Shops that run several machine tools along one aisle need a six-axis robot arm on a floor track to load and unload them. One set then serves machines on both sides, day and night, where a fixed robot would reach only one or two. The buyer is a system builder who fits its own gripper and control cabinet.

The arm stands among flying chips and splashed coolant. It reaches through machine doors, so no loose cable or hose may hang between its foot and its elbow. It must reach low into a machine and turn to face any direction. If the control fails at full speed, the track itself must still catch the carriage. Workshop floors are uneven, and the set goes in with a small crane.

The maker builds automation equipment. Its shop mills, turns, grinds, cuts gears, welds, heat-treats and works sheet, on pieces up to 2 m long. Suppliers provide castings, forgings, mouldings, extrusions, drives, bearings, seals and electrics.

| Target or limit | Value |
|---|---|
| Sets a year | 200 |
| Payload, gripper included | 50 kg |
| Reach, upright axis to wrist centre | 2,050 mm |
| Load moment at wrist: roll, bend, tool axis | 200, 200, 120 N m |
| Turn about the upright axis | full circle |
| Speed, axes 1 to 6 | 175, 175, 175, 250, 250, 355 °/s |
| Track speed | 1.5 m/s |
| Working travel | at least 2.8 m |
| Track's floor space | at most 6.0 x 1.4 m |
| Arm's foot above floor | at most 400 mm |
| Heaviest lift on site | 650 kg |
| Floor height error | 5 mm either way |
| Tool face | ISO 9409-1-100-6-M8 |
| Supplies | 400 V three-phase; 6 bar air and 24 V signals for the gripper |

**Design reasoning**

**What the brief loads**

The worst case for the arm is full stretch, level, with 50 kg. Held at the wrist centre, the payload alone puts 50 x 9.81 x 1.9 = 932 N m on the shoulder. With the links I estimate 2,700 N m, still to be tested. On the track, arm (560 kg), carriage (450 kg) and payload make 1,060 kg at 1.5 m/s.

**1. Driving four metres of track**

A ball screw loses. With a 40 mm lead it needs 2,250 rpm, and a 40 mm screw over 4 m whirls below 600 rpm. I take a module 4 rack and a 36-tooth pinion (pitch radius 72 mm). A 22 N m servo through 15:1 gives 22 x 15 x 0.9 / 0.072 = 4.1 kN, or about 3.1 m/s² with the motor's rotor counted. At 1.5 m/s the motor turns at 2,984 rpm of its 3,000.

The gearbox stands on a plate that slides 1.5 mm each way. A push screw sets the backlash and bears the 3 kN that part the teeth at peak.

**2. A bed that can be ground**

A single 5.35 m bed, or two halves of 2.68 m, exceed the shop's 2 m. Three sections of 1,781 mm fit. Each is a 19 mm deck on three box beams, with two ledges for the rails and a bar for the rack. Seats are ground after welding and stress relief. Rails and racks bridge the joints. Twelve M24 jacks let the bed rise 6 mm or sink 14 mm.

**3. A low carriage**

Four size 45 guide blocks stand 540 mm apart across the track and 945 mm along it. Above the 122 mm rail seat come block 60, runner 29.6, web 55.6, plate 31.75, pad 29.6 and the base's floor sheet 2.7: the arm's foot is 331 mm up.

Arm and carriage together weigh 1,010 kg, too much for one lift. So the arm comes off with four M20 screws and two dowels, and its base has four M16 threads for lifting eyes.

**4. Catching a runaway**

A safety switch trips 380 mm before the buffers. The carriage runs 150 mm in the 0.1 s until the brake bites, then about 202 mm in braking. Should the brake fail, two buffers meet 1,060 x 1.5² / 2 = 1,193 J, or an estimated 1,480 J with the motor's rotor. If the motor still pushes, 2 x 4.1 kN over a stroke of 96 mm adds as much as 787 J, 2,267 J in all. Buffers 80 mm long would take only 800 J each. I make them 120 mm long, for 1,200 J each, and no wider, so that they clear the rails.

I estimate 32 kN on each buffer, 87.5 mm above the end stop's screws. The stop's heel bears on the deck's end, about 22 mm below them. Each of the three M12 a side then takes (32 x 87.5 / 22 + 32) / 3 = 53 kN; class 12.9 stands about 82 kN. The plate's bending at its screw holes, 2,800 N m a side, and the floor anchors' share have still to be worked out.

**5. One-sided arm, cables inside**

A forked shoulder would close both ends of its axis. A one-sided upper arm hangs on the reducer's own bearings and leaves its far side open, so the harness enters along the axis. Waist and elbow have hollow reducers with a steel pipe of 63 and 38 mm bore, which keeps cables out of the grease. Their motors stand beside the axis and drive a centre gear. The wires lie loose along each axis and twist; between its ties the waist's length is 680 mm for 180° each way.

A fixed stop takes its own width out of the circle. The waist's stop therefore swings 31° each way on a pin, and meets its post 1° past either end of the full turn.

**6. Motors behind the elbow**

Three 4 kg wrist motors at the wrist would add 12 x 9.81 x 1.08 = 127 N m at the shoulder, which has only 200 to spare. I put them behind the elbow, where they also balance the forearm. A shaft inside a tube carries bend and tool drives forward. The 12 mm shaft would whirl at about 1,700 rpm and must turn at 3,000; a bronze steady at mid-length raises that to about 6,700.

**7. What each axis has**

| Axis | Motor N m x ratio | Rated | Needed |
|---|---|---|---|
| 1 | 21 x 111 | 1,860 N m | acceleration only |
| 2 | 23 x 159 | 3,100 | 2,700, or 2,900 with 200 N m at the wrist (estimates) |
| 3 | 12 x 131 | 1,250 | 885 (estimate) |
| 4 | 3.2 x 101 | 255 | 200 and the bent hand's weight |
| 5 | 3.2 x 101 | 240 | 200 and the hand's weight |
| 6 | 3.2 x 64 | 140 | 120 |

Gear losses account for the difference between product and rating. Peaks are twice the rating, but the controller holds the shoulder's to 5,900 N m. Axis 1's servo would give the shoulder 2,830 N m, 70 short of its 2,900. The next longer one gives 3,100, and the turret's cover stands 25 mm further out to make room for it. The shoulder's brake holds 35 x 159 = 5,565 N m. At full speed axis 2 turns its motor at 4,640 rpm of 4,700, and axis 3 at 3,810 of 4,000.

**8. Materials along the arm**

Base, turret and upper arm are iron: near the shoulder, weight costs less torque than further out. From the elbow outward the cast housings are aluminium A356.

**9. Chips and coolant**

Lids close on 1 mm nitrile gaskets squeezed to 0.8. Grease rooms have O-rings, lip seals or sealant, and each bath is filled and drained from outside. A sheet floor closes the base from below.

**10. Cables and hoses**

An energy chain beside the bed brings power, signals and air to the carriage. The arm plugs in at the back of its base. Gripper air and signals come out at the elbow.

**Making 200 sets a year**

- Castings: sand; the links' moulds are printed, which needs no pattern and allows cored cable ways. Rims, seats and pads carry stock for milling.
- Bed and carriage: sawn bar and cut plate, welded, stress relieved, then ground or milled, and drilled, so that welding cannot move the seats.
- Brackets, flat lids and shaft caps: laser-cut sheet, with folds where needed.
- Spur gears: turned, hobbed, hardened, bores or journals ground.
- Bought: servos, reducers, track gearbox, mitre gears, rails, blocks, bearings, seals, chain, oil pump, connectors.

**Assembly and service**

1. Level, splice and dowel the bed sections; fit rails and racks.
2. Slide on the blocks; add runners, carriage plate and end stops.
3. Fit the track gearbox, and set backlash at the tightest place of the travel; add its servo, the oil pump and the chain.
4. Build the arm from turret and base outward. Elbow and wrist are built aside and bolted on.
5. Fit wrist motors, lay the harness, grease, close the lids.
6. Lift the arm onto the carriage, plug it in, and zero each joint with a gauge in its reamed holes.

The arm's motors are reached under two cast covers, the elbow's own through a flat side lid; hatches open the cable ways.

**Check against the brief**

- 200 a year: the processes suit it; not costed.
- Day and night: not shown; the life of reducers, guide blocks and cables has to be worked out for the buyer's duty cycle.
- 50 kg at 2,050 mm: reach met (150 + 870 + 1,030). Payload not shown, and still to be tested: with the brief's 200 N m at the wrist the shoulder needs 2,700 + 200 = 2,900 N m of its 3,100, which leaves 7% in hand. The links must be weighed too, for the axis's reducer is rated at 3,130 N m, only 8% above that need. If the need comes out above 3,100 N m, axis 2 needs a larger servo and reducer.
- Wrist moments: met by estimate, 255, 240 and 140 N m against 200, 200 and 120, with about 15 more on the first two for the hand's weight.
- Full circle: met, 180° each way.
- Reaching low: met; with the upper arm level and the forearm straight down, the range would take the wrist centre below the floor (331 + 565 - 1,016 = -120 mm).
- Axis and track speeds: met by motor speed; axis 1 needs 3,240 rpm of 4,700, axes 4 to 6 at most 4,300 of 5,000, and the track has under 1% to spare.
- Travel: met, 3.22 m between switch trips against 2.8.
- Runaway: to be tested; the buffers take 2 x 1,200 = 2,400 J. That is 6% more than the 2,267 J with the motor still pushing, and 62% more than the 1,480 J with its power cut.
- Floor space: met, of 6.0 x 1.4 m it takes 5.43 x 1.19 m on the floor, and 1.22 m wide over the air valve's shelf. On the far buffers the chain's loop stands out about 0.01 m more.
- Foot height: met, 331 mm, or 336 on a low floor, of 400.
- Lifts: met by estimate, against 650 kg: arm 560 kg, carriage 450, bed section 482.
- Floor error: met, the jacks give 6 mm up and 14 down for 5 either way.
- Tool face: met, six M8 on a 100 mm circle.
- Supplies: met for the gripper's air and 24 V signals; the motors run on 400 V from the buyer's control cabinet.
- Chips and coolant: to be tested; rails and rack lie open and need covers, which aren't in the model yet, and only a felt ring closes the turning gap at the shoulder's cable entry.
- No loose cables between foot and elbow: met, all run inside the castings.

Weak spots, all still open:

- Peak torques reach 1.9 times the reducers' ratings and 1.3 times the track gearbox's. The suppliers must confirm them for short accelerations, or the controller must hold them lower. The shoulder's servo could give more, and is held to 1.9 times as well.
- The arm's small hard stops don't survive a full-speed hit. The controller brakes first, and a struck stop is renewed. If the control fails, that leaves the arm uncaught: the stops of axes 1 to 3 must hold it, loaded and at full speed, even if they bend for good. Their size has to be worked out, and may take room past the ends of the ranges.
- The shoulder's thickest cable may twist 510° a metre against 515 allowed. A twist test must show that it lasts, or its ties move further apart.
- Spur flanks stay as hobbed after hardening, and no joint has a second encoder, so positioning accuracy is to be measured.

The model that follows doesn't yet have the arm stops that hold. I keep back its release until they are in, and its 50 kg rating until the links are weighed and the shoulder is tested.

design.py (build123d, millimetres) builds the pieces and their assembly, and ends with product, the parts list, where each made piece names the folder of its shop programs. Its other words: bodies: what moves as one, the first standing still; joins: how the copies of a body hold; joints: a tree, each at 0 in the pose drawn; stops: copies that meet at the end of a range; couples: gears, screws, belts and cables; followers: pushed along until they touch; order: each copy with the way it comes from, and how far; show: about six seconds of the product at work; stands: false if it is held, hung or bolted down; mounted: what a wall, door or bench holds; pushed: stays until it is moved on; yearly: how many are made in a year; spec: the ratings, loads, sizes and flows of such a product; drives: what moves each axis; tools: tool points with their payload; harnesses: wires and cables with their ends, holds and runs, cut to length. Part 1 of 5:

FILE: design.py
"""Six-axis arm, 50 kg at 2050 mm, on a rack-driven floor track.

The track runs along y. Each link of the arm has its own frame: x forward, y to the arm's left, z up.
"""

import math
from collections import defaultdict, namedtuple
from dataclasses import dataclass, replace
from functools import cache

from build123d import *


CUT, KEEP = Mode.SUBTRACT, Mode.INTERSECT
X, Y, Z = Vector(1, 0, 0), Vector(0, 1, 0), Vector(0, 0, 1)
WAY = {"X": X, "Y": Y, "Z": Z}


# ---------------------------------------------------------------- how sizes are written

Hole = namedtuple("Hole", "at way d depth kind")  # kind: drill, tap, flat (flat floor), seat (H7), ream (H7, for a pin), sink
Slot = namedtuple("Slot", "place width depth")  # blind, for a dowel; the place lies on the face, and its x runs along the slot
Gear = namedtuple("Gear", "module teeth face bore hub length grub recess", defaults=(None, None))  # face: from, to; grub: height of the set screw; recess: d, floor
Mitre = namedtuple("Mitre", "module teeth face bore hub back grub")  # heights from the cone's apex
Servo = namedtuple("Servo", "flange pilot circle screw length cap shaft reach")
Socket = namedtuple("Socket", "body cutout screws")
Reducer = namedtuple("Reducer", "case carrier length bore seal")  # case: steps (d, from, to) behind the output face


def spot(axis, level, at=(0, 0)):
    """The point at that level of an axis; at holds the two other coordinates in the order x, y, z."""
    place = list(at[:2])
    place.insert("XYZ".index(axis), level)
    return Vector(*place)


def polar(radius, angle, centre=(0, 0)):
    return centre[0] + radius * math.cos(math.radians(angle)), centre[1] + radius * math.sin(math.radians(angle))


def ring(d, count, first=0, centre=(0, 0)):
    return [polar(d / 2, first + 360 * k / count, centre) for k in range(count)]


def grid(us, vs):
    return [(u, v) for u in us for v in vs]


def seat(origin, z=Z, x=None):
    """A place whose z and x point those ways."""
    return Plane(origin, x_dir=x or (Y if abs(Vector(z).X) > 0.9 else X), z_dir=z).location


def point(place, *at):
    return (place * Pos(*at)).position


def heading(place, way):
    return point(place, way) - place.position


def holes(face, level, spots, d, depth, kind="drill"):
    """Holes into the face that looks along face ("+Z", "-Y") at that level."""
    return [Hole(spot(face[1], level, at), WAY[face[1]] * (-1 if face[0] == "+" else 1), d, depth, kind) for at in spots]


def steps(face, level, at, *sizes):
    """A stepped bore: (d, depth, kind) for each step."""
    return [hole for size in sizes for hole in holes(face, level, [at], *size)]


def carried(place, table):
    return [hole._replace(at=point(place, hole.at), way=heading(place, hole.way)) for hole in table]


@dataclass(frozen=True)
class Screws:
    """Like screws: where their heads bear, the way they point, and the thickness that they clamp."""

    size: int
    length: int
    grip: float
    spots: tuple
    way: Vector
    head: str

    def on(self, place):
        return replace(self, spots=tuple(point(place, at) for at in self.spots), way=heading(place, self.way))

    def within(self, place):
        return self.on(place.inverse())

    def clear(self, sunk=0):
        table = [Hole(at - self.way * sunk, self.way, COUNTERBORE[self.size], sunk, "flat") for at in self.spots if sunk]
        table += [Hole(at, self.way, CLEARANCE[self.size], self.grip + 0.5, "drill") for at in self.spots]
        return table + [Hole(at, self.way, 2.25 * self.size, 0, "sink") for at in self.spots if self.head == "ISO10642"]

    def tapped(self, through=0):
        depth = math.ceil(max(through, self.length - self.grip) + 2 * PITCH[self.size])
        return [Hole(at + self.way * self.grip, self.way, self.size, depth, "tap") for at in self.spots]

    def passed(self, sheet):
        return [Hole(at + self.way * self.grip, self.way, CLEARANCE[self.size], sheet + 0.5, "drill") for at in self.spots]

    def reamed(self):
        """For dowels: their holes in the piece that they are driven into."""
        return [Hole(at + self.way * self.grip, self.way, self.size, self.length - self.grip + 1, "ream") for at in self.spots]

    def mating(self, through=False):
        """For dowels: their holes in the piece that they locate, blind from the joint or through from outside."""
        return [Hole(*((at, self.way) if through else (at + self.way * self.grip, -self.way)), self.size, self.grip + 1, "ream") for at in self.spots]

    def slotted(self, pilot=None):
        """For dowels: the first one's slot in the piece that they locate. It points at the pilot, or else at the second, so that their distance may scatter."""
        mouth = self.spots[0] + self.way * self.grip
        along = self.spots[1] - self.spots[0] if pilot is None else Vector(pilot) - mouth
        return Slot(seat(mouth, self.way, along), self.size + SLIDE, self.grip + 1)


def screws(size, length, grip, face, level, spots, head="ISO4762"):
    """Screws that go into the face at that level, through a part grip thick."""
    way = WAY[face[1]] * (-1 if face[0] == "+" else 1)
    return Screws(size, length, grip, tuple(spot(face[1], level, at) - way * grip for at in spots), way, head)


def dowels(size, length, proud, face, level, spots):
    """Pins, ISO 2338 m6, that stand so far proud of the face at that level."""
    return screws(size, length, proud, face, level, spots, "ISO2338")


def servo_screws(servo, length):
    return screws(servo.screw, length, SERVO_PLATE, "-Z", 0, ring(servo.circle, 4, 45))


# ---------------------------------------------------------------- standard sizes

PITCH = {3: 0.5, 4: 0.7, 5: 0.8, 6: 1, 8: 1.25, 10: 1.5, 12: 1.75, 16: 2, 20: 2.5, 24: 3}
TAP_DRILL = {3: 2.5, 4: 3.3, 5: 4.2, 6: 5, 8: 6.8, 10: 8.5, 12: 10.2, 16: 14, 20: 17.5, 24: 21}
CLEARANCE = {3: 3.4, 4: 4.5, 5: 5.5, 6: 6.6, 8: 9, 10: 11, 12: 13.5, 16: 17.5, 20: 22}
COUNTERBORE = {5: 10, 6: 11, 8: 15, 10: 18, 12: 20, 16: 26, 20: 40}
CAP_HEAD = {3: (5.5, 2.5), 4: (7, 3), 5: (8.5, 4), 6: (10, 5), 8: (13, 6), 10: (16, 8), 12: (18, 10), 16: (24, 14), 20: (30, 17)}
BUTTON_HEAD = {3: (5.7, 2), 4: (7.6, 2.5), 5: (9.5, 3), 6: (10.5, 4), 8: (14, 5)}
KEY = {12: (4, 4), 16: (5, 5), 24: (8, 7), 25: (6, 4), 35: (10, 8), 40: (8, 5), 55: (16, 10)}  # by shaft: width, height
BEARING = {"6000": (10, 26, 8), "6301": (12, 37, 12), "6305": (25, 62, 17), "6805": (25, 37, 7),
           "6810": (50, 65, 7), "6812": (60, 78, 10), "6816": (80, 100, 10)}
NEEDLE = {"HK1212": (12, 18, 12), "HK2512": (25, 32, 12)}
THRUST, THRUST_WASHER, END_PLAY = (12, 26, 4), 1, 0.1  # needle cage AXK1226 between two washers AS1226
GRUB = (4, 5)
DRILL_POINT = 0.3  # height of a 118 degree point, in diameters
LEAD_IN, PLAY, PILOT_PLAY, SLIDE, PRESS, SHRINK, REAMING = 0.5, 0.06, 0.15, 0.02, 0.014, 0.03, 0.2
SLOT_SLIDE, SPOT_FACE, EDGE_BREAK = 0.5, 1.5, 0.5  # a dowel's room each way along its slot; depth of a screw's seat in cast skin; chamfer on the cut edges of large plates
LOCK_NUT = {5: (8, 4.7, 6.2), 6: (10, 5.2, 7)}  # ISO 7040: across flats, hexagon's height, whole height
LIP_SEAL = {"Waist": (70, 90, 8), "Elbow": (50, 70, 8), "Roll": (25, 32, 4), "Hub": (25, 35, 7), "Neck": (25.4, 50.8, 6.35), "Bend": (55, 63, 5)}  # shaft, seat, width
CORD, GROOVE = 1.5, (2, 1.15)  # static O-rings, squeezed 23%
GASKET, GASKET_GAP = 1, 0.8  # nitrile sheet under each cover, squeezed 20%
THIN, SHEET, PLATE = 2.66, 3.42, 4.76

# ---------------------------------------------------------------- axes

SHOULDER = (150, 565)
UPPER_ARM, ELBOW_RISE, FOREARM, HAND = 870, 170, 1016, 175
POSE = {"J1": -27, "J2": -25, "J3": 76, "J4": 0, "J5": 39, "J6": 0}
LIMITS = {"J1": (-180, 180), "J2": (-90, 135), "J3": (-210, 82), "J4": (-360, 360), "J5": (-125, 125), "J6": (-360, 360)}

# ---------------------------------------------------------------- track

SECTION, BED_FAR, BED_HALF = 1785, 1155, 357
SECTIONS = [BED_FAR - SECTION * (k + 0.5) for k in range(3)]  # bed and trough are spliced from three lengths
BED_MID, BED_NEAR = SECTIONS[1], SECTIONS[-1] - SECTION / 2  # near end
BED_JOINTS = [y - SECTION / 2 for y in SECTIONS[:-1]]
JOINT_GAP = 4  # between the ends of decks and ledges, and twice that between the beams: only the dowels space the sections
LEDGE_LENGTH, BEAM_LENGTH, BED_ENDS = SECTION - JOINT_GAP, SECTION - 2 * JOINT_GAP, (BED_NEAR + JOINT_GAP / 2, BED_FAR - JOINT_GAP / 2)
DECK_TOP, DECK = 97, 19.05
BEAM, BEAM_X = (100, 50, 5), (-307, 124, 307)  # box beams under the deck
FOOT, FAR_FEET, FOOT_Z = (104, 100, 40), (610, -390, -890), 30
FOOT_Y = [*FAR_FEET, *(2 * BED_MID - y for y in FAR_FEET)]  # a pair stands on either side of each joint
JACK, JACK_PAD = 24, (90, 16)
LEDGE, LEDGE_X = (110, 25), 302
LEDGE_TOP = DECK_TOP + LEDGE[1]
LEDGE_STOCK = 0.4
LEDGE_RIM = LEDGE_TOP + LEDGE_STOCK
RAIL, RAIL_X, RAIL_PITCH = (45, 38), 270, 105  # size 45 profile rail, ISO 12090-1
DATUM, DATUM_X = (19.6, 5), RAIL_X + RAIL[0] / 2 - LEDGE_X  # the ground shoulder that each rail is pushed against
RAIL_PITCHES = {"Rail": 26, "Short rail": 25}  # one of each makes a run, so that both bridge the bed's joints
RAIL_SCREWS = {name: screws(12, 40, 21, "+Z", 0, [(0, RAIL_PITCH * (k - (count - 1) / 2)) for k in range(count)]) for name, count in RAIL_PITCHES.items()}
BLOCK, BLOCK_Y = (120, 139, 60), (-690, 255)
BLOCK_DOWELS = dowels(10, 30, 12, "-Z", BLOCK[2], grid((BLOCK[0] / 2 + 5,), (-30, 30)))  # the right-hand blocks lie against them
RACK_MODULE, RACK_TEETH, RACK, RACK_X, RACK_BAR = 4, 100, (49.6, 39.6), 99, (40, 25)  # stock bar less 0.4: seat and back are ground after hardening
RACK_LENGTH = RACK_TEETH * math.pi * RACK_MODULE
RACK_Y = [BED_MID + RACK_LENGTH * k for k in (0.5, 1.5, -0.5, -1.5)]  # the middle two bridge the bed's joints
RACK_SCREW_X, TRACK_BACKLASH = 25, 0.06  # of rack and pinion together, as set by the push screw
RACK_SCREWS = screws(12, 45, 27, "+Z", 0, [(RACK_SCREW_X, 195 * (k - 3)) for k in range(7)])
RACK_DOWELS = dowels(10, 55, RACK[1], "+Z", 0, grid((RACK_SCREW_X,), (-490, 490)))
STOP_PLATE, BUFFER, BUFFER_AT = 25.4, (80, 120), grid((-228, 228), (197,))  # each buffer takes 1200 J; full speed brings 1480 J to the pair, or 2267 if the motor still pushes
STOP_SIDE = [(BED_HALF, 60, 5), (BED_HALF, 135, 5), (318, 135, 10), (280, 240, 20)]  # low at the corner, where the limit switch passes
STOP_OUTLINE = STOP_SIDE + [(-x, z, radius) for x, z, radius in STOP_SIDE[::-1]]
STOP_SCREWS = screws(12, 50, STOP_PLATE, "+Y", 0, grid((-38, 0, 38), (-LEDGE[1] / 2,)))
SPLICE = (20, 390)
SPLICE_SCREWS = screws(12, 40, SPLICE[0], "+X", LEDGE[0] / 2, grid((-152, -74, 74, 152), (-LEDGE[1] / 2,)))
SPLICE_DOWELS = dowels(12, 40, SPLICE[0], "+X", LEDGE[0] / 2, grid((-113, 113), (-LEDGE[1] / 2,)))  # one in each section, reamed with its rail's holes
OVERRUN = 380  # from the switch's trip to the buffers: 150 in the 0.1 s until the brake bites, 202 of braking from 1.5 m/s
DOG, DOG_X, DOG_GAP = (24, OVERRUN + 100, 25), -43, 2  # the switch stays tripped through the buffers' stroke
DOG_SCREWS = screws(6, 25, 13, "+Z", 0, grid((0,), (-115, 115)))  # in the ledge they pass between the splice's holes
OUTRIGGER, OUTRIGGER_X, OUTRIGGER_Y = (80, 30), (318, 730), (-780, 155)
OUTRIGGER_SCREWS = screws(10, 35, 17, "+Z", 0, grid((338,), (-20, 20)))
TROUGH_Z = LEDGE_RIM + OUTRIGGER[1]
TROUGH_LINE = [(517, 155), (517, 0), (730, 0), (730, 155)]
CHAIN_X, CHAIN, CHAIN_PITCH, CHAIN_TIE = 620, (170, 108), 125, 130
CHAIN_BEND_Y, CHAIN_LINKS = 600, (19, 8)  # links in the lower and upper run
CHAIN_ENDS = [CHAIN_BEND_Y - CHAIN_PITCH * count for count in CHAIN_LINKS]
CHAIN_SCREWS = screws(6, 25, 10, "+Z", 0, grid((CHAIN_X - 55, CHAIN_X + 55), (-70,)))
TROUGH_SCREWS = screws(6, 16, SHEET, "+Z", 0, grid((CHAIN_X - 45, CHAIN_X + 45), (-28,)), "ISO7380")

# ---------------------------------------------------------------- carriage

CARRIAGE_HALF, CARRIAGE_Y, CARRIAGE = 380, (-785, 350), 31.75
RUNNER, RUNNER_Z = (180, 29.6), LEDGE_TOP + BLOCK[2]  # runners, webs and pads are stock bar less 0.4, ground after welding
BLOCK_SCREWS = screws(12, 45, RUNNER[1], "+Z", BLOCK[2], grid((-50, 50), (-40, 40)))
WEB, RIB, RIB_Y = (25, 55.6), (155, 60), (-215, 215)
CARRIAGE_MID, CARRIAGE_LENGTH = sum(CARRIAGE_Y) / 2, CARRIAGE_Y[1] - CARRIAGE_Y[0]
CARRIAGE_Z = RUNNER_Z + RUNNER[1] + WEB[1]
CARRIAGE_TOP = CARRIAGE_Z + CARRIAGE
WEB_X, RIB_X = CARRIAGE_HALF - WEB[0] / 2, CARRIAGE_HALF - WEB[0] - RIB[0] / 2
WEB_SCREWS = screws(8, 40, CARRIAGE - 9, "+Z", 0, grid((0,), (-545, -260, 260, 545)))
RIB_SCREWS = screws(12, 45, CARRIAGE - 13, "+Z", 0, grid((-45, 45), (0,)))
RIB_DOWEL = dowels(12, 40, 20, "+Z", 0, [(0, 0)])  # two locate the plate on the right-hand runner; the left one floats until its screws are tight
PAD, PAD_AT = (180, 200, 29.6), grid((-272, 272), (-185, 185))
BASE_Z = CARRIAGE_TOP + PAD[2] + THIN
TRAVEL = (BED_ENDS[0] + BUFFER[1] - CARRIAGE_Y[0], BED_ENDS[1] - BUFFER[1] - CARRIAGE_Y[1])
TRACK_PINION = Gear(RACK_MODULE, 36, (24, 66), 55, 90, 66, None)  # shrunk on, which alone carries 1350 N m of the 590 at peak, and keyed
PINION_CAP, GEARBOX_COLLAR = (72, 9.53), (65, 0.5)
PINION_SCREW = screws(12, 35, PINION_CAP[1], "+Z", 0, [(0, 0)], "ISO10642")
DRIVE_AT = (RACK_X - RACK_MODULE * TRACK_PINION.teeth / 2, -590)
DRIVE_PLATE, GEARBOX_NECK, GEARBOX_HEIGHT, GEARBOX_DROP = (222, 222, 15.88), 130, 165, 128
DRIVE_WASHER = (13, 24, 2.5)  # ISO 7089, 300 HV
DRIVE_SCREWS = screws(12, 40, DRIVE_PLATE[2] + DRIVE_WASHER[2], "+Z", 0, grid((-96, 96), (-96, 96)))
DRIVE_DOWELS = dowels(10, 30, DRIVE_PLATE[2], "+Z", 0, [(98, -66), (-98, 66)])  # they guide the plate toward the rack and take the pinion's thrust
DRIVE_SLIDE, PUSH_BLOCK, PUSH_GAP = 1.5, (25, 64, 25), 8
PUSH_BLOCK_AT = (DRIVE_AT[0] - (DRIVE_PLATE[0] + PUSH_BLOCK[0]) / 2 - PUSH_GAP, DRIVE_AT[1])
PUSH_BLOCK_SCREWS = screws(10, 45, PUSH_BLOCK[2], "+Z", 0, grid((0,), (-20, 20)))
PUSH_SCREW = screws(8, 45, 45 - PUSH_BLOCK[0] - PUSH_GAP, "-X", -PUSH_BLOCK[0] / 2, [(0, 9)])
GEARBOX_SCREWS = screws(10, 30, 16, "+Z", 0, ring(196, 4))
PUMP_AT, PUMP_FOOT = (-208, -690), (210, 130, 8)
PUMP_SCREWS = screws(8, 25, PUMP_FOOT[2], "+Z", 0, grid((-95, 95), (-55, 55)))
MANIFOLD, MANIFOLD_AT = (190, 20, 24), (20, CARRIAGE_Y[0], 8)
MANIFOLD_SCREWS = screws(5, 30, MANIFOLD[1], "-Y", 0, grid((-75, 75), (0,)))
BRUSH, BRUSH_SPOT = (16, CARRIAGE_Z - LEDGE_TOP - RACK[1] - 1), (RACK_X, -710)  # oils the rack
BRUSH_AT = Pos(*BRUSH_SPOT, CARRIAGE_Z)
SWITCH_AT = (-348, CARRIAGE_Y[0], RUNNER_Z + RUNNER[1] / 2)
SWITCH_SCREWS = screws(5, 35, 26, "-Y", 0, grid((-9, 9), (0,)))
SWITCH_NOSE = (4, -13)
DOG_Y = [end + way * (DOG[1] / 2 - OVERRUN) + SWITCH_AT[1] + SWITCH_NOSE[1] for end, way in zip(TRAVEL, (-1, 1))]
DUCT_Y, TRAY_END, TRAY_Z, DUCT_TOP = (-740, -625), -340, 266, 388  # heights above the carriage
RAMP_LINE = [(240, 0), (378, 0), (524, TRAY_Z), (716, TRAY_Z), (716, DUCT_TOP)]
TRAY_LINE = [(524, DUCT_TOP), *RAMP_LINE[2:]]
FRONT_CHEEK = [*RAMP_LINE, (440, DUCT_TOP)]
REAR_CHEEK = [(300, 116), (442, 116), RAMP_LINE[2], TRAY_LINE[0], FRONT_CHEEK[-1]]
RAMP_SCREWS = screws(8, 20, PLATE, "+Z", 0, grid((262, 335), (DUCT_Y[0] + 20, DUCT_Y[1] - 20)))

# ---------------------------------------------------------------- bought drives, insides

SERVO_PLATE = 12
TRACK_SERVO = Servo(174, 114.3, 200, 12, 268, 58, 35, 60)
MAIN_SERVO = Servo(142, 130, 165, 10, 250, 40, 24, 40)
SHOULDER_SERVO = MAIN_SERVO._replace(length=275)  # the next longer one, on the same flange and shaft
ELBOW_SERVO = Servo(130, 110, 145, 8, 170, 38, 24, 40)
WRIST_SERVO = Servo(80, 70, 90, 5, 136, 28, 16, 46)
# Each drive shaft has a shoulder, so much thicker than its end, and a centre thread (DIN 332-2) for the screw of a cap that draws the gear against it.
SHOULDER_STEP, CENTRE_THREAD = 6, {16: (5, 14), 24: (8, 19), 25: (8, 19), 35: (12, 28)}
SHAFT_CAP, SHIM = {"Large": (29, 6.35), "Small": (20, SHEET)}, {25: (25, 35, 0.5), 12: (12, 18, 0.5)}  # shim rings DIN 988, picked at assembly
SHAFT_SCREW = {name: screws(*size, SHAFT_CAP[name][1], "+Z", 0, [(0, 0)], "ISO10642") for name, size in (("Large", (8, 20)), ("Small", (5, 16)))}
REDUCER = {
    "J1": Reducer(((376, 10, 80), (300, 80, 88)), 262, 86, 96, 84),
    "J2": Reducer(((284, 9, 60), (326, 60, 87), (284, 87, 99)), 240, 96, 44, 93),
    "J3": Reducer(((204, 4, 44), (250, 44, 70), (200, 70, 78)), 170, 76, 66, 74),
    "J4": Reducer(((160, 4, 48), (196, 48, 62), (160, 62, 78)), 130, 76, 40, 70),
    "J5": Reducer(((142, 4, 40), (176, 40, 50), (142, 50, 55)), 128, 54, 25, 52.4),
    "J6": Reducer(((126, 4, 35), (152, 35, 45), (124, 45, 53)), 112, 51, 20, 49),
}
RATIO = {"track": 15, "J1": 37, "J2": 159, "J3": 61, "J4": 81, "J5": 81, "J6": 51}
SEAL_CORD, FACE_RING = 2.5, {"J1": 110, "J2": 140, "J3": 70, "J4": 50, "J5": 70}  # bore of the O-ring on each open carrier's face

# Waist and elbow share one first stage. Depths run from the reducer's flange into the housing.
STAGE_PILOT, STAGE_WHEEL, STAGE_ROOM, STAGE_SEAL, STAGE_MOTOR = 8.5, 12, 32, (44, 52), 60
STAGE_FLOAT = 0.5  # the reducer's input locates the centre gear, and its bearing's outer ring slides, with so much room behind it
MAIN_PINION, PINION_SEAT = Gear(2.5, 28, (23, 43), 24, 44, 43, recess=(34, 35)), 6
Stage = namedtuple("Stage", "wheel bearing pipe seal flange pilot circle line")
STAGE = {"J1": Stage(Gear(2.5, 84, (0, 18), 72, 80, 30, None), "6816", 70, 90, 136, 90, 116, 240),
         "J3": Stage(Gear(2.5, 60, (0, 18), 52, 60, 30, None), "6812", 50, 70, 108, 70, 92, 195)}

# ---------------------------------------------------------------- base
# The castings' lightly loaded inside corners are drawn without their R3

BASE_HALF, BASE_FOOT, BASE_SIDE, BASE_DECK, BASE_TOP, BASE_WALL = (272, 272), 40, 150, 172, 180, 13
BASE_PLAN = [(180, -268, 16), (204, -196, 14), (268, -196, 18), (268, 196, 18), (204, 196, 14), (180, 268, 16),
             (-180, 268, 16), (-204, 196, 14), (-268, 196, 18), (-268, -196, 18), (-204, -196, 14), (-180, -268, 16)]
BASE_CROWN = [(174, -262, 14), (250, -90, 30), (250, 90, 30), (174, 262, 14), (-174, 262, 14), (-250, 90, 30), (-250, -90, 30), (-174, -262, 14)]
BASE_SCREWS = screws(20, 65, BASE_FOOT - 2, "+Z", 0, grid((-240, 240), (-235, 235)))
BASE_DOWELS = dowels(12, 35, 14, "+Z", 0, [(-208, 235), (208, -235)])
EYE, EYE_AT, EYE_SEAT, EYE_BOSS = (16, 30), grid((-228, 228), (-171, 171)), (36, 156), (42, 110)  # thread and depth for four DIN 580 transport eyes
POST, POST_X, POST_Z = 24, -299, (196, 208, 236)  # the waist's stop: its seat, the top of its foot, its own top
POST_ROOT = 3  # so that it bends and doesn't crack; the controller brakes each axis at its limits, and a stop or buffer that was run into is renewed
POST_FOOT = [(-208, -54, 12), (-208, 54, 12), (-276, 54, 12), (POST_X - 17, 14, 12), (POST_X - 17, -14, 12), (-276, -54, 12)]
POST_SCREWS = screws(12, 35, POST_Z[1] - POST_Z[0], "+Z", POST_Z[0], grid((-258, -225), (-37, 37)), "ISO10642")
FLOOR_SCREWS = screws(6, 12, THIN, "-Z", 0, [*grid((-263.5, 263.5), (-120, 0, 120)), *grid((0,), (-263.5, 263.5))])  # between the pads
WAIST_FACE, PANEL_X = 172, -278
PANEL = [(-186, 12, 6), (186, 12, 6), (186, 148, 10), (140, 194, 10), (-140, 194, 10), (-186, 148, 10)]
PANEL_WINDOW = [(-166, 32, 14), (166, 32, 14), (166, 147, 14), (-166, 147, 14)]
PANEL_SCREWS = screws(6, 16, PLATE + GASKET_GAP, "-X", PANEL_X, [*grid((-176, 176), (24, 140)), *grid((-40, 40), (21,)), *grid((-60, 60), (184,))])
PANEL_FACE = PANEL_X - PANEL_SCREWS.grip
# Heavy-duty housings of the B series, EN 175301-801; their two levers swing lengthwise. The power socket is a 24B, the other two are 10B.
SOCKET, SOCKET_WIDTH, SOCKET_HEIGHT, PLUG_HEIGHT = {"24B": Socket(120, 112, 130), "10B": Socket(73, 65, 83)}, Socket(43, 35, 32), 29, 60
SOCKETS = {"power": ("24B", (-74, 90), "Power socket-1", "Power plug-1"), "signal": ("10B", (-142, 90), "Panel socket-1", "Cable plug-1"),
           "user": ("10B", (142, 90), "Panel socket-2", "Cable plug-2")}
EARTH_BAR, EARTH_BAR_AT, EARTH_WAYS = (80, 9, 12), (2, 42), grid([7 * (k - 3.5) for k in range(8)], (0,))
EARTH_BAR_SCREWS = screws(4, 16, EARTH_BAR[2], "+Z", 0, grid((-35, 35), (0,)))
BATTERY_AT, BATTERY, CELL = (-2, 88), (62, 54), (26, 50)  # IEC R14 cells
BATTERY_SCREWS = screws(4, 16, 10, "+Z", 0, grid((-38, 38), (0,)))
AIR_AT, AIR_THREAD = (80, 52), 12
BOARD, BOARD_AT, BOARD_HOLES, STANDOFF = (62, 56, 1.6), (76, 108), grid((-26, 26), (-23, 23)), 12 - PLATE
BOARD_SCREWS = screws(3, 6, BOARD[2], "+Z", 0, BOARD_HOLES)
SHELF, SHELF_T = [(-240, -485, 8), (75, -485, 8), (75, -222, 8), (-170, -222, 8), (-240, -290, 8)], 9.53
SHELF_SCREWS = screws(10, 30, SHELF_T, "+Z", BASE_DECK, grid((-130, 40), (-240,)))
VALVE_AT = (40, -354, BASE_DECK + SHELF_T)
VALVE_SCREWS = screws(4, 25, 17, "+Z", 0, grid((-22, 22), (0,)))

# ---------------------------------------------------------------- turret

TURRET_Z, TURRET_FLOOR, TURRET_BACK, TURRET_WALL = 252, 308, 25, 10
TURRET_DISC = [(0, TURRET_Z), (220, TURRET_Z), (220, 270, 4), (204, 274, 3), (200, 296, 8), (0, 296)]
CHEEK_D, CHEEK_Y, SHOULDER_MOTOR_Y, SHOULDER_FACE = 356, (0, 28), -12, 115
CHEEK_FOOT = [(-20, 290), (200, 290), (226, 300), (300, 480), (-20, 560)]
RIM_SLOPE = 34
COVER_RIM = seat((0, -3, 685), (0, *polar(1, 180 - RIM_SLOPE)))
COVER_OUTLINE = [(268, 0), (30, 0), (-268, -110), (-268, -335), (-208, -412), (182, -412), (268, -285)]
COVER_LEANS, TUB_LEANS = (34, 30, 3, 3, 5, 4, 3), (-34, -28, 4, 12, -24, 24, 0)
COVER_FACETS = [((0, -343, 0), (0, -1, 0)), ((205, -343, 0), (0.85, -0.53, 0)), ((30, -343, 0), (-0.3, -0.95, 0)),
                ((-195, -272, 0), (-0.75, -0.66, 0))]  # a point and the outward way of each
COVER_FLANGE, COVER_SEAT, COVER_WALL = 17, 6, 5
COVER_LIP = COVER_SEAT + SPOT_FACE  # the cast covers are spot-faced under each screw head
COVER_SCREWS = screws(6, 16, COVER_SEAT, "+Z", 0, [
    (258, -10), (185, -8), (110, -8), (32, -8), (-115, -62), (-259, -116), (-260, -225), (-260, -332), (-204, -404),
    (-105, -404), (-10, -404), (85, -404), (178, -404), (219, -343), (260, -282), (260, -190), (260, -100)])
DOME, DOME_WINDOW = ((-204, 54), (-10, 62), (290, 404)), [(-168, 322, 14), (-62, 322, 14), (-62, 386, 14), (-168, 386, 14)]
HATCH, HATCH_AT = (130, 130), (-183, CHEEK_Y[1], 490)
HATCH_SCREWS = screws(6, 12, THIN, "+Z", 0, grid((-55, 55), (-55, 55)))
BUMPER, BUMPER_AT, REAR_BUMPER_AT = (50, 24), (218, 54, 328), (-88, 54, 511)  # met 15 degrees and 1 degree past the ends of the shoulder's range
# The waist's stop swings on a pin until a wing meets the reducer's case, so that it holds the post 1 degree past either end of the full turn.
STOP_PIVOT, STOP_SWING, STOP_LUG = (242, 0), 31, (64, 26)
STOP_WING = [(-30, -72, 12), (4, -72, 12), (8, -34, 12), (32, -15, 12), (70, -9, 6)]
WAIST_STOP = STOP_WING + [(x, -y, radius) for x, y, radius in STOP_WING[::-1]]
WAIST_STOP_Z, STOP_HUB = (212, 234, TURRET_Z - 0.5), 54
STOP_PIN, STOP_PIN_HEAD, STOP_NUT = (34, 28), (42, 6), (46, 41, 12.7)  # journal and spigot
STOP_PIN_SCREW = screws(12, 80, TURRET_Z + STOP_LUG[1] - WAIST_STOP_Z[0], "-Z", TURRET_Z + STOP_LUG[1], [(0, 0)], "ISO10642")
WING_SCREWS = screws(10, 12, 0, "+Z", WAIST_STOP_Z[1], grid((-13,), (-57, 57)))
DISC_PLUG, DISC_THREADS = Rot(0, 0, -105) * seat((207, 0, 284), X), [polar(212, angle) for angle in (-78, -62, -46, -16)]
CHEEK_RIB, CHEEK_RIBS = [(140, 2), (140, -9, 3), (166, -9, 4), (172, 2)], (-22.5, 22.5, 67.5, 112.5)
GUARD = [(-178, 306, 24), (-36, 306, 40), (246, 560, 66), (155, 661, 66), (-140, 396, 10), (-178, 396, 24)]
GUARD_Y, GUARD_WALL, GUARD_DUCT, GUARD_COLLAR = (284, 334, 382), 6, [(-176, 314, 16), (-54, 314, 16), (-54, 394, 16), (-176, 394, 16)], (130, 261)
GUARD_FOOT = [(-202, 313, 10), (-28, 313, 10), (-28, 398, 16), (-202, 398, 16)]
# The guard's eye is kept low: the upper arm clears it with the rear buffer crushed and the striker on its bracket
GUARD_LUG, GUARD_LUG_X, GUARD_EYE = [(112, 391), (178, 391), (178, 423, 14), (130, 423, 10), (112, 404, 8)], (-128, -120), (18, 156, 407)
GUARD_SCREWS = screws(8, 25, 12, "+Y", DOME[1][1], grid((-190, -40), (326, 382)))
GUARD_LID_SCREWS = screws(6, 25, 14, "+Y", GUARD_Y[1], [(-164, 320), (-46, 315), (85, 427), (197, 528), (118, 615), (-10, 501), (-132, 391)])

# ---------------------------------------------------------------- upper arm

# Rows along the arm: height, inner y, outer y, half width, corner radius.
ARM_ROWS = [(126, 116, 268, 98, 20), (270, 122, 268, 95, 22), (420, 136, 268, 91, 24), (560, 150, 268, 87, 24),
            (700, 159, 268, 88, 24), (860, 162, 268, 104, 22)]
HUB_ROWS = [(-48, 60, 178, 166, 10), (10, 58, 190, 181, 12), (80, 61, 192, 168, 14), (170, 80, 194, 138, 18),
            (270, 108, 198, 112, 20), (370, 136, 204, 94, 20), (460, 152, 210, 80, 20)]
ARM_WALL, ARM_PAD_Y = 10, 273
HUB_PLATE = [(0, 108), (156, 108), (156, 140, 6), (146, 168, 6), (0, 168)]
HUB_HEEL, HEEL_RISE = [(0, 61), (176, 61, 10), (176, 177, 12), (0, 177)], 14
HEEL_SIDE = [(60, -47), (68, -60, 16), (108, -76, 14), (108, -170), (160, -170), (178, -47)]
HUB_SKIRT, HUB_DISH, HUB_BOSS = (334, 108), [(0, 146), (132, 146, 8), (146, 200), (146, 280), (0, 280)], (128, 258, 96)
HUB_RIB, HUB_RIBS = [(60, 140), (142, 140), (142, 168), (60, 196)], (210, 330)
HEAD_D, HEAD_Y, HEAD_ROOM, ELBOW_FACE = 232, 160, (176, 212), 190
ARM_HATCH_Z, ARM_LUG, ARM_LUGS = 215, (34, 28, 244), grid((-74, 74), (302,))
RIB_BOSS, RIB_BOSSES = (26, 140, 182), [polar(128, angle) for angle in HUB_RIBS]
STRIKER_Y, ZERO_PLATE = 58, (40, 12)
ZERO_PLATE_SCREWS = screws(3, 8, THIN, "+Z", 0, grid((-14, 14), (0,)), "ISO7380")
HEAD_LID = [(-62, -190, 24), (62, -190, 24), (128, 108, 100), (-128, 108, 100)]
HEAD_LID_HEIGHT = 24
HEAD_LID_SCREWS = screws(6, 16, COVER_SEAT, "+Z", 0, [(0, 99), *grid((-72, 72), (68,)), *grid((-93, 93), (-10,)), *grid((-73, 73), (-100,)), *grid((-50, 50), (-178,))])

# ---------------------------------------------------------------- elbow

ELBOW_HALF, ELBOW_WALL, ELBOW_SEAT, ELBOW_RING, ELBOW_FRONT = 112, 9, 120, 260, (75, 95)
ELBOW_SIDE = [(95, 305, 6), (-330, 305), (-330, 20), (-278, -104, 40), (-180, -134, 60), (40, -126, 60), (112, -66, 40), (112, 30, 20), (95, 60, 20)]
HOOD_SLOPE = 37
HOOD_RIM = seat((75, 0, 305), (-math.sin(math.radians(HOOD_SLOPE)), 0, math.cos(math.radians(HOOD_SLOPE))), -Y)
HOOD_OUTLINE, HOOD_LEANS = [(112, 0), (-112, 0), (-112, -490), (112, -490)], (54, 2, 54, 2)
HOOD_FLANGE, HOOD_HEIGHT = 15, 106  # level crown
HOOD_SCREWS = screws(6, 16, COVER_SEAT, "+Z", 0, [*grid((-85, 0, 85), (-7.5, -482.5)), *grid((-104.5, 104.5), (-90, -195, -300, -405))])
BULGE = [(-306, 6, 24), (-270, -98, 30), (-180, -128, 40), (18, -116, 24), (18, 8, 30), (-26, 60, 30), (-232, 62, 30)]
BULGE_Y = -182
BULGE_SCREWS = screws(6, 12, THIN, "-Y", BULGE_Y, [(-293, 2), (-261, -89), (-180, -119), (-85, -114), (4, -103), (9, 2), (-32, 51), (-130, 52), (-228, 52)])
OUTLET = seat((62, -146, -30), (1, -1, 0), (1, 1, 0))
OUTLET_PLATE, OUTLET_AT = (84, 92), ((0, 18), (0, -18))
OUTLET_WINDOW = [(-22, -30, 10), (22, -30, 10), (22, 30, 10), (-22, 30, 10)]
OUTLET_SCREWS = screws(5, 10, THIN, "+Z", 0, grid((-33, 33), (-37, 37)))
NOSE_D, NOSE_X, ROLL_FACE = 198, 140, 202
NOSE_BLEND = [(92, 164, 36), (102, 133, 20), (115, 111, 7), (130, 98, 0)]  # x, radius, drop: the nose flares into the front wall, most below, where it is bent hardest
NOSE_HUMP, NOSE_HUMPS = [(0, 90), (38, 90), (35, 119, 8), (0, 119)], grid((-62, 62), (ELBOW_RISE + 56,))
FRONT_LID_AT, SIDE_BOSSES = seat((116, -58, -22), X, Z), grid((-86, 4), (80, 148))
ELBOW_STOP, ELBOW_STOP_AT = (50, 155, 30), seat((132, 0, 37), X, -Z)  # screwed on, so that the reducer's seat can be faced
ELBOW_STOP_SCREWS = screws(12, 45, 17, "+Z", 0, grid((0,), (36, 62)))
ELBOW_STOP_DOWELS = dowels(12, 40, 16, "+Z", 0, grid((0,), (14, 84)))
ELBOW_BUMPER, ELBOW_BUMPER_AT = (30, 10), (139, ELBOW_STOP[2] / 2)
ELBOW_LUG, ELBOW_OVERRUN = (22, 124, 184), 3  # on the upper arm; the buffers meet them so many degrees past the ends of the range

# Wrist drive behind the nose. Angles run from y toward z about the forearm's axis.
CASE_X, CASE_WALL = (10, ELBOW_FRONT[0]), 10
CASE = [(-88, 88, 12), (-88, -22, 12), (-45, -98, 12), (45, -98, 12), (88, -22, 12), (88, 88, 12)]
CASE_SCREWS = screws(6, 75, CASE_X[1] - CASE_X[0], "-X", CASE_X[1], [*grid((-72, 0, 72), (79,)), *grid((-72, 72), (-26,)), *grid((-52, 52), (-64,))])
CASE_DOWELS = dowels(6, 20, 9, "-X", CASE_X[1], [(-78, -12), (40, 79)])
WRIST_LINE = {"J4": 270, "J5": 34, "J6": 146}
WRIST_WHEEL = {"J4": (Gear(1.5, 40, (0, 10), 40, 54, 20, 15), 63), "J5": (Gear(1.5, 40, (8, 18), 25, 41, 18, 4), 43),
               "J6": (Gear(1.5, 40, (0, 10), 12, 28, 17.5, 14), 21.5 - END_PLAY)}  # gear, x of its back
WRIST_PINION = {joint: Gear(1.5, 32, face, 16, 32, length, recess=(23, 41)) for joint, face, length in (("J4", (47, 58), 58), ("J5", (33, 45), 45), ("J6", (5, 17), 45))}

# ---------------------------------------------------------------- forearm and wrist

ROOT_D, ROOT_X, ROOT_PILOT, CUFF_X, CUFF_D, CUFF_PILOT = 164, 256, 100, 858, 132, 74
ROOT_CIRCLE, CUFF_CIRCLE = 147, 113
FOREARM_SKIN = [(ROOT_D / 2, ROOT_X), (ROOT_D / 2, ROOT_X + 16, 1), (64, ROOT_X + 16, 2.5), (63, 730, 60), (46, 806, 40), (46, 845, 3), (CUFF_D / 2, 845, 2), (CUFF_D / 2, CUFF_X)]
FOREARM_CORE = [(28, CUFF_X), (28, 838), (38, 826), (38, 804, 30), (56, 728, 50), (53, ROOT_X + 35), (46, ROOT_X + 21), (46, ROOT_X)]
FOREARM_PADS, FOREARM_PAD = (332, 690), (28, 64, 70)
FOREARM_RIB = [(735, 56), (800, 42), (846, 42), (846, 62), (735, 62)]
NECK_D, KNUCKLE_D, KNUCKLE_Y, WRIST_FLANGE, BEND_FACE = 84, 88, 44, (140, -50, -34), -48
NECK_RIB, NECK_RIBS = [(-142, 38), (-100, 38), (-100, 41), (-142, 62)], (45, 135, 225, 315)
MITRE_ROOM = [(25, -44), (31.5, -37), (31.5, -23), (17, -11), (0, -11)]  # cored 3.5 clear of the teeth
STEADY, STEADY_BUSH = (17.3, 36), (12, 15, 12)  # halfway along the tube: the shaft turns at 3000 rpm and whirls at 6700, without it at 1700
BIG_MITRE, SMALL_MITRE = Mitre(2, 26, 9, 25, 41, 46, 39), Mitre(1.5, 20, 6.5, 12, 22, 27, 22)
MITRE_RECESS = (30, 31.5)  # d and floor: room in the large gear for the thrust bearing, or for the shaft's cap
# The tube's wall, over its needle bearings, is too thin for the usual 8 mm key: its gears are keyed 6 wide.
# A thrust bearing at each end of the tube holds the shaft endwise; the front one takes the mitre gear's thrust
TUBE_X, TUBE, TUBE_STOCK = (WRIST_WHEEL["J5"][1], FOREARM - SMALL_MITRE.back - THRUST[2]), (25, 17.4), 25.4
SHAFT_X, SHAFT_D = (WRIST_WHEEL["J6"][1] - SHIM[12][2], FOREARM - 12), 12  # a shim under its rear cap sets the end play
RING_D, RING_Y, CHEEK_SIDE, HAND_PLATE = 176, (-88, -66), (45, 59), (152, 106, 118)
CROSS_GEAR, IDLER = Gear(1.5, 23, (3, 13), 12, 22, 21, 17), Gear(1.5, 29, (0, 10), BEARING["6000"][1] - PRESS, 30, 10, None)
IDLER_X = CROSS_GEAR.module * (CROSS_GEAR.teeth + IDLER.teeth) / 2
CROSS_X, CROSS_SHAFT, CROSS_BEARINGS = 2 * IDLER_X, (12, 80), (27, 47)
MITRE_WAY = 33  # the bore under each cross shaft's shoulder, which the small mitre gear passes
GEAR_COVER, GEAR_COVER_Y = [(-46, -46, 45), (104, -46, 12), (104, 46, 12), (-46, 46, 45)], (CHEEK_SIDE[1], 70, 88)
GEAR_COVER_SCREWS = screws(5, 20, 11, "+Y", CHEEK_SIDE[1], [(-39.5, 0), *grid((-14,), (-37, 37)), *grid((40, 94), (-39, 39))])
KEEPER = (39, 52, 2.28)  # holds a cross shaft's outer rings on their shoulder
KEEPER_SCREWS = screws(3, 10, KEEPER[2], "+Y", CHEEK_SIDE[1], grid((0,), (-21.75, 21.75)), "ISO10642")
IDLER_SCREW = screws(6, 25, 15.4, "+Y", CHEEK_SIDE[1], [(IDLER_X, 0)])
CAP_Y, CAP_LIP, CAP_RING, CAP_PILOT, CAP_HEIGHT = -98, 8, 16, 124, 28
CAP_SCREWS = screws(4, 12, 4, "+Z", CAP_RING, ring(137, 6), "ISO7380")
TOOL_D, TOOL_CIRCLE, TOOL_RECESS, TOOL_T, TURN_FACE = 125, 100, (63, 6), 14, 163  # ISO 9409-1-100-6-M8

# ---------------------------------------------------------------- places within the links

STAGE_AT = {"J1": seat((0, 0, TURRET_Z)), "J3": seat((0, ELBOW_SEAT, 0), -Y)}
REDUCER_AT = {"J1": seat((0, 0, WAIST_FACE)), "J2": seat((0, SHOULDER_FACE, 0), -Y), "J3": seat((0, ELBOW_FACE, 0), -Y),
              "J4": seat((ROLL_FACE, 0, 0), -X), "J5": seat((0, BEND_FACE, 0), -Y), "J6": seat((TURN_FACE, 0, 0), -X)}
AT_SHOULDER, AT_HEAD, AT_ROLL = Pos(SHOULDER[0], 0, SHOULDER[1]), Pos(0, 0, UPPER_ARM), Pos(0, 0, ELBOW_RISE)
SHOULDER_MOTOR = AT_SHOULDER * seat((0, SHOULDER_MOTOR_Y, 0), Y, -X)
TURRET_HATCH, ARM_HATCH = seat(HATCH_AT, Y), seat((0, ARM_PAD_Y, ARM_HATCH_Z), Y)
HEAD_LID_AT, ZERO_PLATE_AT = seat((0, ARM_PAD_Y, UPPER_ARM), Y, -X), seat((0, STRIKER_Y, 202), -Y)
CAP_AT, TOOL_AT, ALONG_FOREARM = seat((0, CAP_Y, 0), -Y), seat((HAND - TOOL_T, 0, 0), X), seat((0, 0, 0), X)

# Screw rings of the reducers, about each joint's own centre.
CASE_RING = {
    "J1": screws(12, 75, 56, "-Z", TURRET_Z, ring(340, 12, 15)),
    "J2": screws(12, 50, 27, "+Y", CHEEK_Y[1], ring(305, 16, 11.25)),
    "J3": screws(10, 45, 26, "+Y", ELBOW_SEAT, ring(228, 12, STAGE["J3"].line)[1:]),
    "J4": screws(8, 30, 14, "+X", NOSE_X, ring(179, 12, 15)),
    "J5": screws(6, 30, 10 + CAP_LIP, "-Y", RING_Y[0], ring(160, 12, 15)),
    "J6": screws(6, 20, 10, "+X", HAND_PLATE[2], ring(138, 12, 15)),
}
CARRIER_RING = {
    "J1": screws(16, 45, WAIST_FACE - BASE_SIDE + 4, "-Z", WAIST_FACE, ring(216, 9)),
    "J2": screws(12, 50, 28, "+Y", SHOULDER_FACE, [polar(radius, group + angle) for group in (30, 150, 270)
                                                   for radius, angle in grid((106,), (-18, -6, 6, 18)) + grid((84,), (-7.5, 7.5))]),
    "J3": screws(12, 40, HEAD_ROOM[1] - ELBOW_FACE, "+Y", ELBOW_FACE, ring(132, 9, 20)),
    "J4": screws(8, 45, 30, "+X", ROLL_FACE, ring(78, 8, 22.5)),
    "J5": screws(8, 25, 13, "+Y", BEND_FACE, [polar(56, angle) for angle in (-116, -94, -72, 0, 72, 94, 116)]),
    "J6": screws(6, 16, 5.5, "+X", TURN_FACE, ring(76, 6, 0)),
}
PIPE_AT = {"J1": seat((0, 0, BASE_SIDE - 4)), "J3": seat((0, HEAD_ROOM[1], UPPER_ARM), -Y)}
PIPE_LENGTH, PIPE_FLANGE, PIPE_WALL = {"J1": 164, "J3": 150}, (20, 6), {"J1": 3.5, "J3": 6}
ROOT_SCREWS = screws(8, 30, 16, "+X", ROOT_X, ring(ROOT_CIRCLE, 12, 15))
CUFF_SCREWS = screws(8, 25, 13, "-X", CUFF_X, ring(CUFF_CIRCLE, 8, 22.5))
# One dowel clocks each flange that has a pilot
ROOT_DOWEL, CUFF_DOWEL = dowels(6, 16, 7, "+X", ROOT_X, [(0, ROOT_CIRCLE / 2)]), dowels(6, 16, 7, "-X", CUFF_X, [(0, CUFF_CIRCLE / 2)])
TOOL_DOWEL = dowels(6, 16, 6, "+X", TURN_FACE, [polar(38, 30)])
# At 0 degrees, a reamed hole on each link of a joint takes a pin of the mastering gauge; the tool flange's is its own pin hole
ZERO_HOLE, ZERO_LINE = (5, 7), Rot(0, 0, -30)
ZEROS = {"base": [ZERO_LINE * Pos(250, 0, 184)], "turret": [ZERO_LINE * Pos(222, 0, 271), AT_SHOULDER * seat((0, CHEEK_Y[0], 164), -Y)],
         "upper arm": [seat((0, STRIKER_Y, 222), -Y), AT_HEAD * seat((HEAD_D / 2, 232, 0), X)],
         "elbow": [seat((ELBOW_RING / 2, 100, 0), X), AT_ROLL * Pos(132, 0, NOSE_D / 2)], "hub": [Pos(220, 0, ROOT_D / 2)],
         "wrist": [seat((CUFF_X - FOREARM + 8, -CUFF_D / 2, 0), -Y)], "hand": [seat((-RING_D / 2, sum(RING_Y) / 2, 0), -X), Pos(112, 0, HAND_PLATE[0] / 2)]}
# Each bath is greased from outside. Flush plugs let the old grease out; in the wrist, one of each pair takes the gun
GREASE = {"turret": [seat((*polar(100, 70), 296)), AT_SHOULDER * seat((0, 0, 134), -Y)],
          "elbow": [AT_ROLL * seat((108, 0, 114)), Rot(0, 60, 0) * seat((ELBOW_RING / 2 + 2, 100, 0), X)]}
DRAINS = {"forearm": [seat((0, -6, side * KNUCKLE_D / 2), Z * side) for side in (-1, 1)],
          "hand": [seat((74, 0, side * 29.5), (-0.81, 0, side * 0.59), Y) for side in (-1, 1)],
          "gear cover": [seat((x, GEAR_COVER_Y[2], z), Y) for x, z in ((18, 16), (60, -16))]}

# At J1 to J4 it leaves on the carrier's side, so that it has to pass through the reducer: plug, depth of its drilling, branch
GREASE_OUTLETS = {"base": [(seat((-18, 268, 161), Y), 230, holes("+Z", WAIST_FACE - GROOVE[1], [(-18, 40)], 6, 9))],
                  "upper arm": [(Rot(0, 30, 0) * seat((171, 128, 0), X), 113, holes("-Y", SHOULDER_FACE + GROOVE[1], [polar(62, -30)], 6, 12)),
                                (AT_HEAD * Rot(0, -160, 0) * seat((HEAD_D / 2, 201, 0), X), 86,
                                 holes("-Y", ELBOW_FACE + GROOVE[1], [polar(31, 160, (0, UPPER_ARM))], 5, 9))],
                  "hub": [(seat((220, 0, -ROOT_D / 2), -Z), 70, [])]}
EARTH_SCREW = screws(6, 12, 1.8, "+Z", 0, [(0, 0)])
EARTH_AT = {"bed": Pos(41, -660, LEDGE_STOCK), "base": seat((-170, BASE_HALF[1], 20), Y),
            "upper arm": AT_HEAD * seat(spot("Y", HEAD_ROOM[1], polar(70, 280)), Y)}

# Tie brackets for the harness: z stands off the wall, x runs with the cable.
TIE_LINE, TIE_WIDTH = [(-50, 0), (-18, 0), (-18, 20), (16, 20)], 30
HIGH_TIE_LINE = [(x, 55 if z else 0) for x, z in TIE_LINE]  # in the cable guard, to lengthen the way along the shoulder's axis
TIE_PAD = [(-54, -18, 6), (-14, -18, 6), (-14, 18, 6), (-54, 18, 6)]
TURRET_TIE_PAD = 3  # keeps the screws' holes blind in the turret's wall
TIE_SCREWS = screws(5, 8, THIN, "+Z", 0, grid((-41,), (-7.5, 7.5)), "ISO7380")
TIE_BOLTS = replace(TIE_SCREWS, length=16)  # through sheet, with nuts
TIES = {
    "base": [seat((-120, 0, BASE_SIDE), -Z)],
    "turret": [seat((-92, TURRET_BACK - TURRET_WALL - TURRET_TIE_PAD, 580), -Y, -X)],
    "guard": [seat((10, GUARD_Y[0] + 2 * GUARD_WALL, 438), Y, (0.74, 0, 0.67))],
    "upper arm": [seat((0, 110, 240), Y, Z), seat((0, 180, 700), Y, -Z)],
    "elbow": [seat((-110, -97, 76), Y, -X)],
    "trough": [seat((CHAIN_X, CHAIN_ENDS[0] - CHAIN_TIE, TROUGH_Z + SHEET), Z, Y)],
    "tray": [seat((CHAIN_X, CHAIN_ENDS[1] - CHAIN_TIE, TRAY_Z + PLATE), Z, Y)],
    "carriage": [seat((215, -520, 0), Z, Y), seat((325, 20, 0), Z, Y), seat((60, -745, 0), Z, -X)],
}


# ---------------------------------------------------------------- features

def across(axis, level):
    return {"X": Plane.YZ.offset(level), "Y": Plane.XZ.offset(-level), "Z": Plane.XY.offset(level)}[axis]


def sketch(plane, outline):
    """A polygon on a plane; a third number rounds that corner."""
    with BuildSketch(plane, mode=Mode.PRIVATE) as drawn:
        Polygon(*[corner[:2] for corner in outline], align=None)
        for u, v, radius in (corner for corner in outline if len(corner) == 3 and corner[2] > 0):
            fillet(drawn.vertices().sort_by_distance((u, v, 0))[0], radius)
    return drawn.sketch


def oblong(width, height, radius=0, centre=(0, 0)):
    return [(centre[0] + u * width / 2, centre[1] + v * height / 2, radius) for u, v in ((-1, -1), (1, -1), (1, 1), (-1, 1))]


def inset(outline, by, closed=True):
    """An anticlockwise outline with each side moved in."""
    moved = []
    for k, corner in enumerate(outline):
        before, here, after = (Vector(*outline[i % len(outline)][:2]) for i in (k - 1, k, k + 1))
        into, onward = (here - before).normalized(), (after - here).normalized()
        if not closed:
            into, onward = (onward if k == 0 else into), (into if k == len(outline) - 1 else onward)
        new = here + Z.cross(into + onward) * (by / (1 + into.dot(onward)))
        rounded = len(corner) == 3 and corner[2] > 0
        moved.append((new.X, new.Y, max(corner[2] - by * math.copysign(1, into.cross(onward).Z), 3) if rounded else 0))
    return moved


def pad(axis, outline, start, end, mode=Mode.ADD, place=Pos()):
    return extrude(place * sketch(across(axis, start), outline), end - start, dir=heading(place, WAY[axis]), mode=mode)


def drafted(axis, outline, start, end, lean, mode=Mode.ADD):
    """A pad whose sides lean in by so many millimetres toward its end."""
    return loft([sketch(across(axis, start), outline), sketch(across(axis, end), inset(outline, lean))], ruled=True, mode=mode)


def block(xs, ys, zs, radius=0, mode=Mode.ADD):
    return pad("Z", oblong(xs[1] - xs[0], ys[1] - ys[0], radius, (sum(xs) / 2, sum(ys) / 2)), *zs, mode)


def discs(axis, d, start, end, spots=((0, 0),), mode=Mode.ADD):
    add([Solid.make_cylinder(d / 2, abs(end - start), Plane(spot(axis, min(start, end), at), z_dir=WAY[axis])) for at in spots], mode=mode)


def turned(profile, axis="Z", at=(0, 0), mode=Mode.ADD):
    """A revolve of (radius, height) corners about an axis."""
    radial = Y if axis == "X" else X
    plane = Plane(spot(axis, 0, at), x_dir=radial, z_dir=radial.cross(WAY[axis]))
    return revolve(sketch(plane, profile), Axis(plane.origin, WAY[axis]), mode=mode)


def sleeve(bore, d, start, end, edge=LEAD_IN):
    """The profile of a ring or pin with its outer edges broken."""
    return [(bore / 2, start), (d / 2 - edge, start), (d / 2, start + edge), (d / 2, end - edge), (d / 2 - edge, end), (bore / 2, end)]


def sculpted(rows, wall=0, mode=Mode.ADD):
    """A smooth body along z through rows; with a wall, the room inside it."""
    return loft([sketch(across("Z", z), oblong(2 * (half - wall), y1 - y0 - 2 * wall, radius - wall, (0, (y0 + y1) / 2)))
                 for z, y0, y1, half, radius in rows], mode=mode)


def leaning(outline, leans, side=1):
    """Facets that rise from the sides of an outline, each leaning in by its angle."""
    facets = []
    for here, after, lean in zip(outline, outline[1:] + outline[:1], leans):
        out = (Vector(*after[:2]) - Vector(*here[:2])).normalized().cross(Z)
        facets.append((Vector(*here[:2]), out * math.cos(math.radians(lean)) + Z * (side * math.sin(math.radians(lean)))))
    return facets


def facets_on(place, facets):
    return [(point(place, at), heading(place, out)) for at, out in facets]


def faceted(facets, wall=0):
    """The body behind all facets; with a wall, the room inside it."""
    body = Solid.make_box(2000, 2000, 2000, Plane((-1000, -1000, -1000)))
    for at, out in facets:
        body = body.split(Plane(at, z_dir=out).offset(-wall), Keep.BOTTOM)
    return body


def bend_radius(thickness):
    return math.ceil(1.25 * thickness)


def folded(line, thickness, start, end):
    """Sheet bent along a line of (x, z) corners; the metal lies on the line's left."""
    near, far = [line[0]], inset(line, thickness, closed=False)
    for k in range(1, len(line) - 1):
        left = (Vector(*line[k]) - Vector(*line[k - 1])).cross(Vector(*line[k + 1]) - Vector(*line[k])).Z > 0
        near.append((*line[k], bend_radius(thickness) + thickness * left))
        far[k] = (*far[k][:2], bend_radius(thickness) + thickness * (not left))
    return pad("Y", [*near, line[-1], *far[::-1]], start, end)


@cache
def cutter(d, depth, kind):
    """What a hole takes away, along +z from its mouth."""
    r = d / 2
    if kind == "tap":
        core, deep = TAP_DRILL[d] / 2, depth + 2 * PITCH[d]
        wall = [(r, 0), (r, depth), (core, depth), (core, deep), (0, deep + 2 * core * DRILL_POINT)]
    elif kind == "ream":
        core, deep = r - REAMING / 2, depth + 0.5
        wall = [(r + LEAD_IN, 0), (r, LEAD_IN), (r, depth), (core, depth), (core, deep), (0, deep + 2 * core * DRILL_POINT)]
    else:
        wall = {"drill": [(r, 0), (r, depth), (0, depth + d * DRILL_POINT)], "flat": [(r, 0), (r, depth), (0, depth)],
                "seat": [(r + LEAD_IN, 0), (r, LEAD_IN), (r, depth), (0, depth)], "sink": [(r, 0), (0, r)]}[kind]
    return Solid.revolve(Face(Wire.make_polygon([(u, 0, v) for u, v in [(0, 0), *wall]])), 360, Axis.Z)


def drill(table, plain=False):
    """Cuts a table of holes; plain ones, for bought units, have no point."""
    for kind in ("flat", "seat", "ream", "drill", "tap", "sink"):
        tools = [cutter(hole.d, hole.depth, "flat" if plain else kind).moved(Plane(hole.at, z_dir=hole.way).location) for hole in table if hole.kind == kind]
        if tools:
            add(tools, mode=CUT)


def dowel_slot(slot):
    with BuildSketch(Plane(slot.place), mode=Mode.PRIVATE) as flanks:
        SlotCenterToCenter(2 * SLOT_SLIDE, slot.width)
    with BuildSketch(Plane(slot.place), mode=Mode.PRIVATE) as mouth:
        SlotCenterToCenter(2 * SLOT_SLIDE, slot.width + 2 * LEAD_IN)
    extrude(flanks.sketch, -slot.depth, mode=CUT)
    extrude(mouth.sketch, -LEAD_IN, taper=45, mode=CUT)


def break_edges(part, *faces):
    """Chamfers the edges round the outermost faces that look those ways ("+Z", "-Y")."""
    chamfer([edge for face in faces for edge in part.edges().group_by(Axis((0, 0, 0), WAY[face[1]]))[-1 if face[0] == "+" else 0]], EDGE_BREAK)


def repeated(table, shifts):
    return [hole for shift in shifts for hole in carried(Pos(*shift), table)]


def tie_holes(link):
    return [hole for at in TIES[link] for hole in TIE_SCREWS.on(at).tapped()]


def hole_at(place, *size):
    return carried(place, holes("+Z", 0, [(0, 0)], *size))


def grease_holes(link, depth):
    ports = GREASE.get(link, []) + DRAINS.get(link, [])
    return [hole for at in ports for hole in hole_at(at, 6, min(depth, 27), "tap") + hole_at(at, TAP_DRILL[6], depth) * (depth > 27)]


def outlet_holes(link):
    """A stepped drilling from the plug, and a short one that meets it from the reducer's face."""
    table = []
    for plug, depth, branch in GREASE_OUTLETS[link]:
        step = round(0.58 * depth)
        table += hole_at(plug, 12, 18, "tap") + hole_at(plug, TAP_DRILL[12], step) + hole_at(plug * Pos(0, 0, -step), 8.5, depth - step) + branch
    return table


def zero_holes(link):
    return [hole for at in ZEROS[link] for hole in hole_at(at, *ZERO_HOLE, "ream")]


def backlash(module):
    return TRACK_BACKLASH / 2 if module == RACK_MODULE else 0.06 * module


def flank(module, teeth):
    """(radius, half angle) up an involute tooth of 20 degrees."""
    pitch = module * teeth / 2
    base, root = pitch * math.cos(math.radians(20)), pitch - 1.25 * module

    def involute(radius):
        angle = math.acos(min(1, base / radius))
        return math.tan(angle) - angle

    half = (math.pi * module / 2 - backlash(module)) / 2 / pitch + involute(pitch)
    radii = [root, *(pitch + module * k for k in (-0.75, -0.35, 0.05, 0.5, 1))]
    return [(radius, math.degrees(half - involute(radius))) for radius in radii]


def toothed(gear):
    """The outline of a spur gear, one tooth on +x."""
    side, step = flank(gear.module, gear.teeth), 360 / gear.teeth
    up, down = ([polar(radius, way * half) for radius, half in side] for way in (-1, 1))
    with BuildLine(mode=Mode.PRIVATE) as tooth:
        Spline(*up)
        ThreePointArc(up[-1], polar(side[-1][0], 0), down[-1])
        Spline(*down)
        ThreePointArc(down[0], polar(side[0][0], step / 2), polar(side[0][0], step - side[0][1]))
    return Pos(0, 0, gear.face[0]) * Face(Wire([Rot(0, 0, k * step) * edge for k in range(gear.teeth) for edge in tooth.edges()]))


def keyway(bore, start, end):
    width, height = KEY[bore]
    block((0, bore / 2 + height / 2 + 0.2), (-width / 2, width / 2), (start, end), mode=CUT)
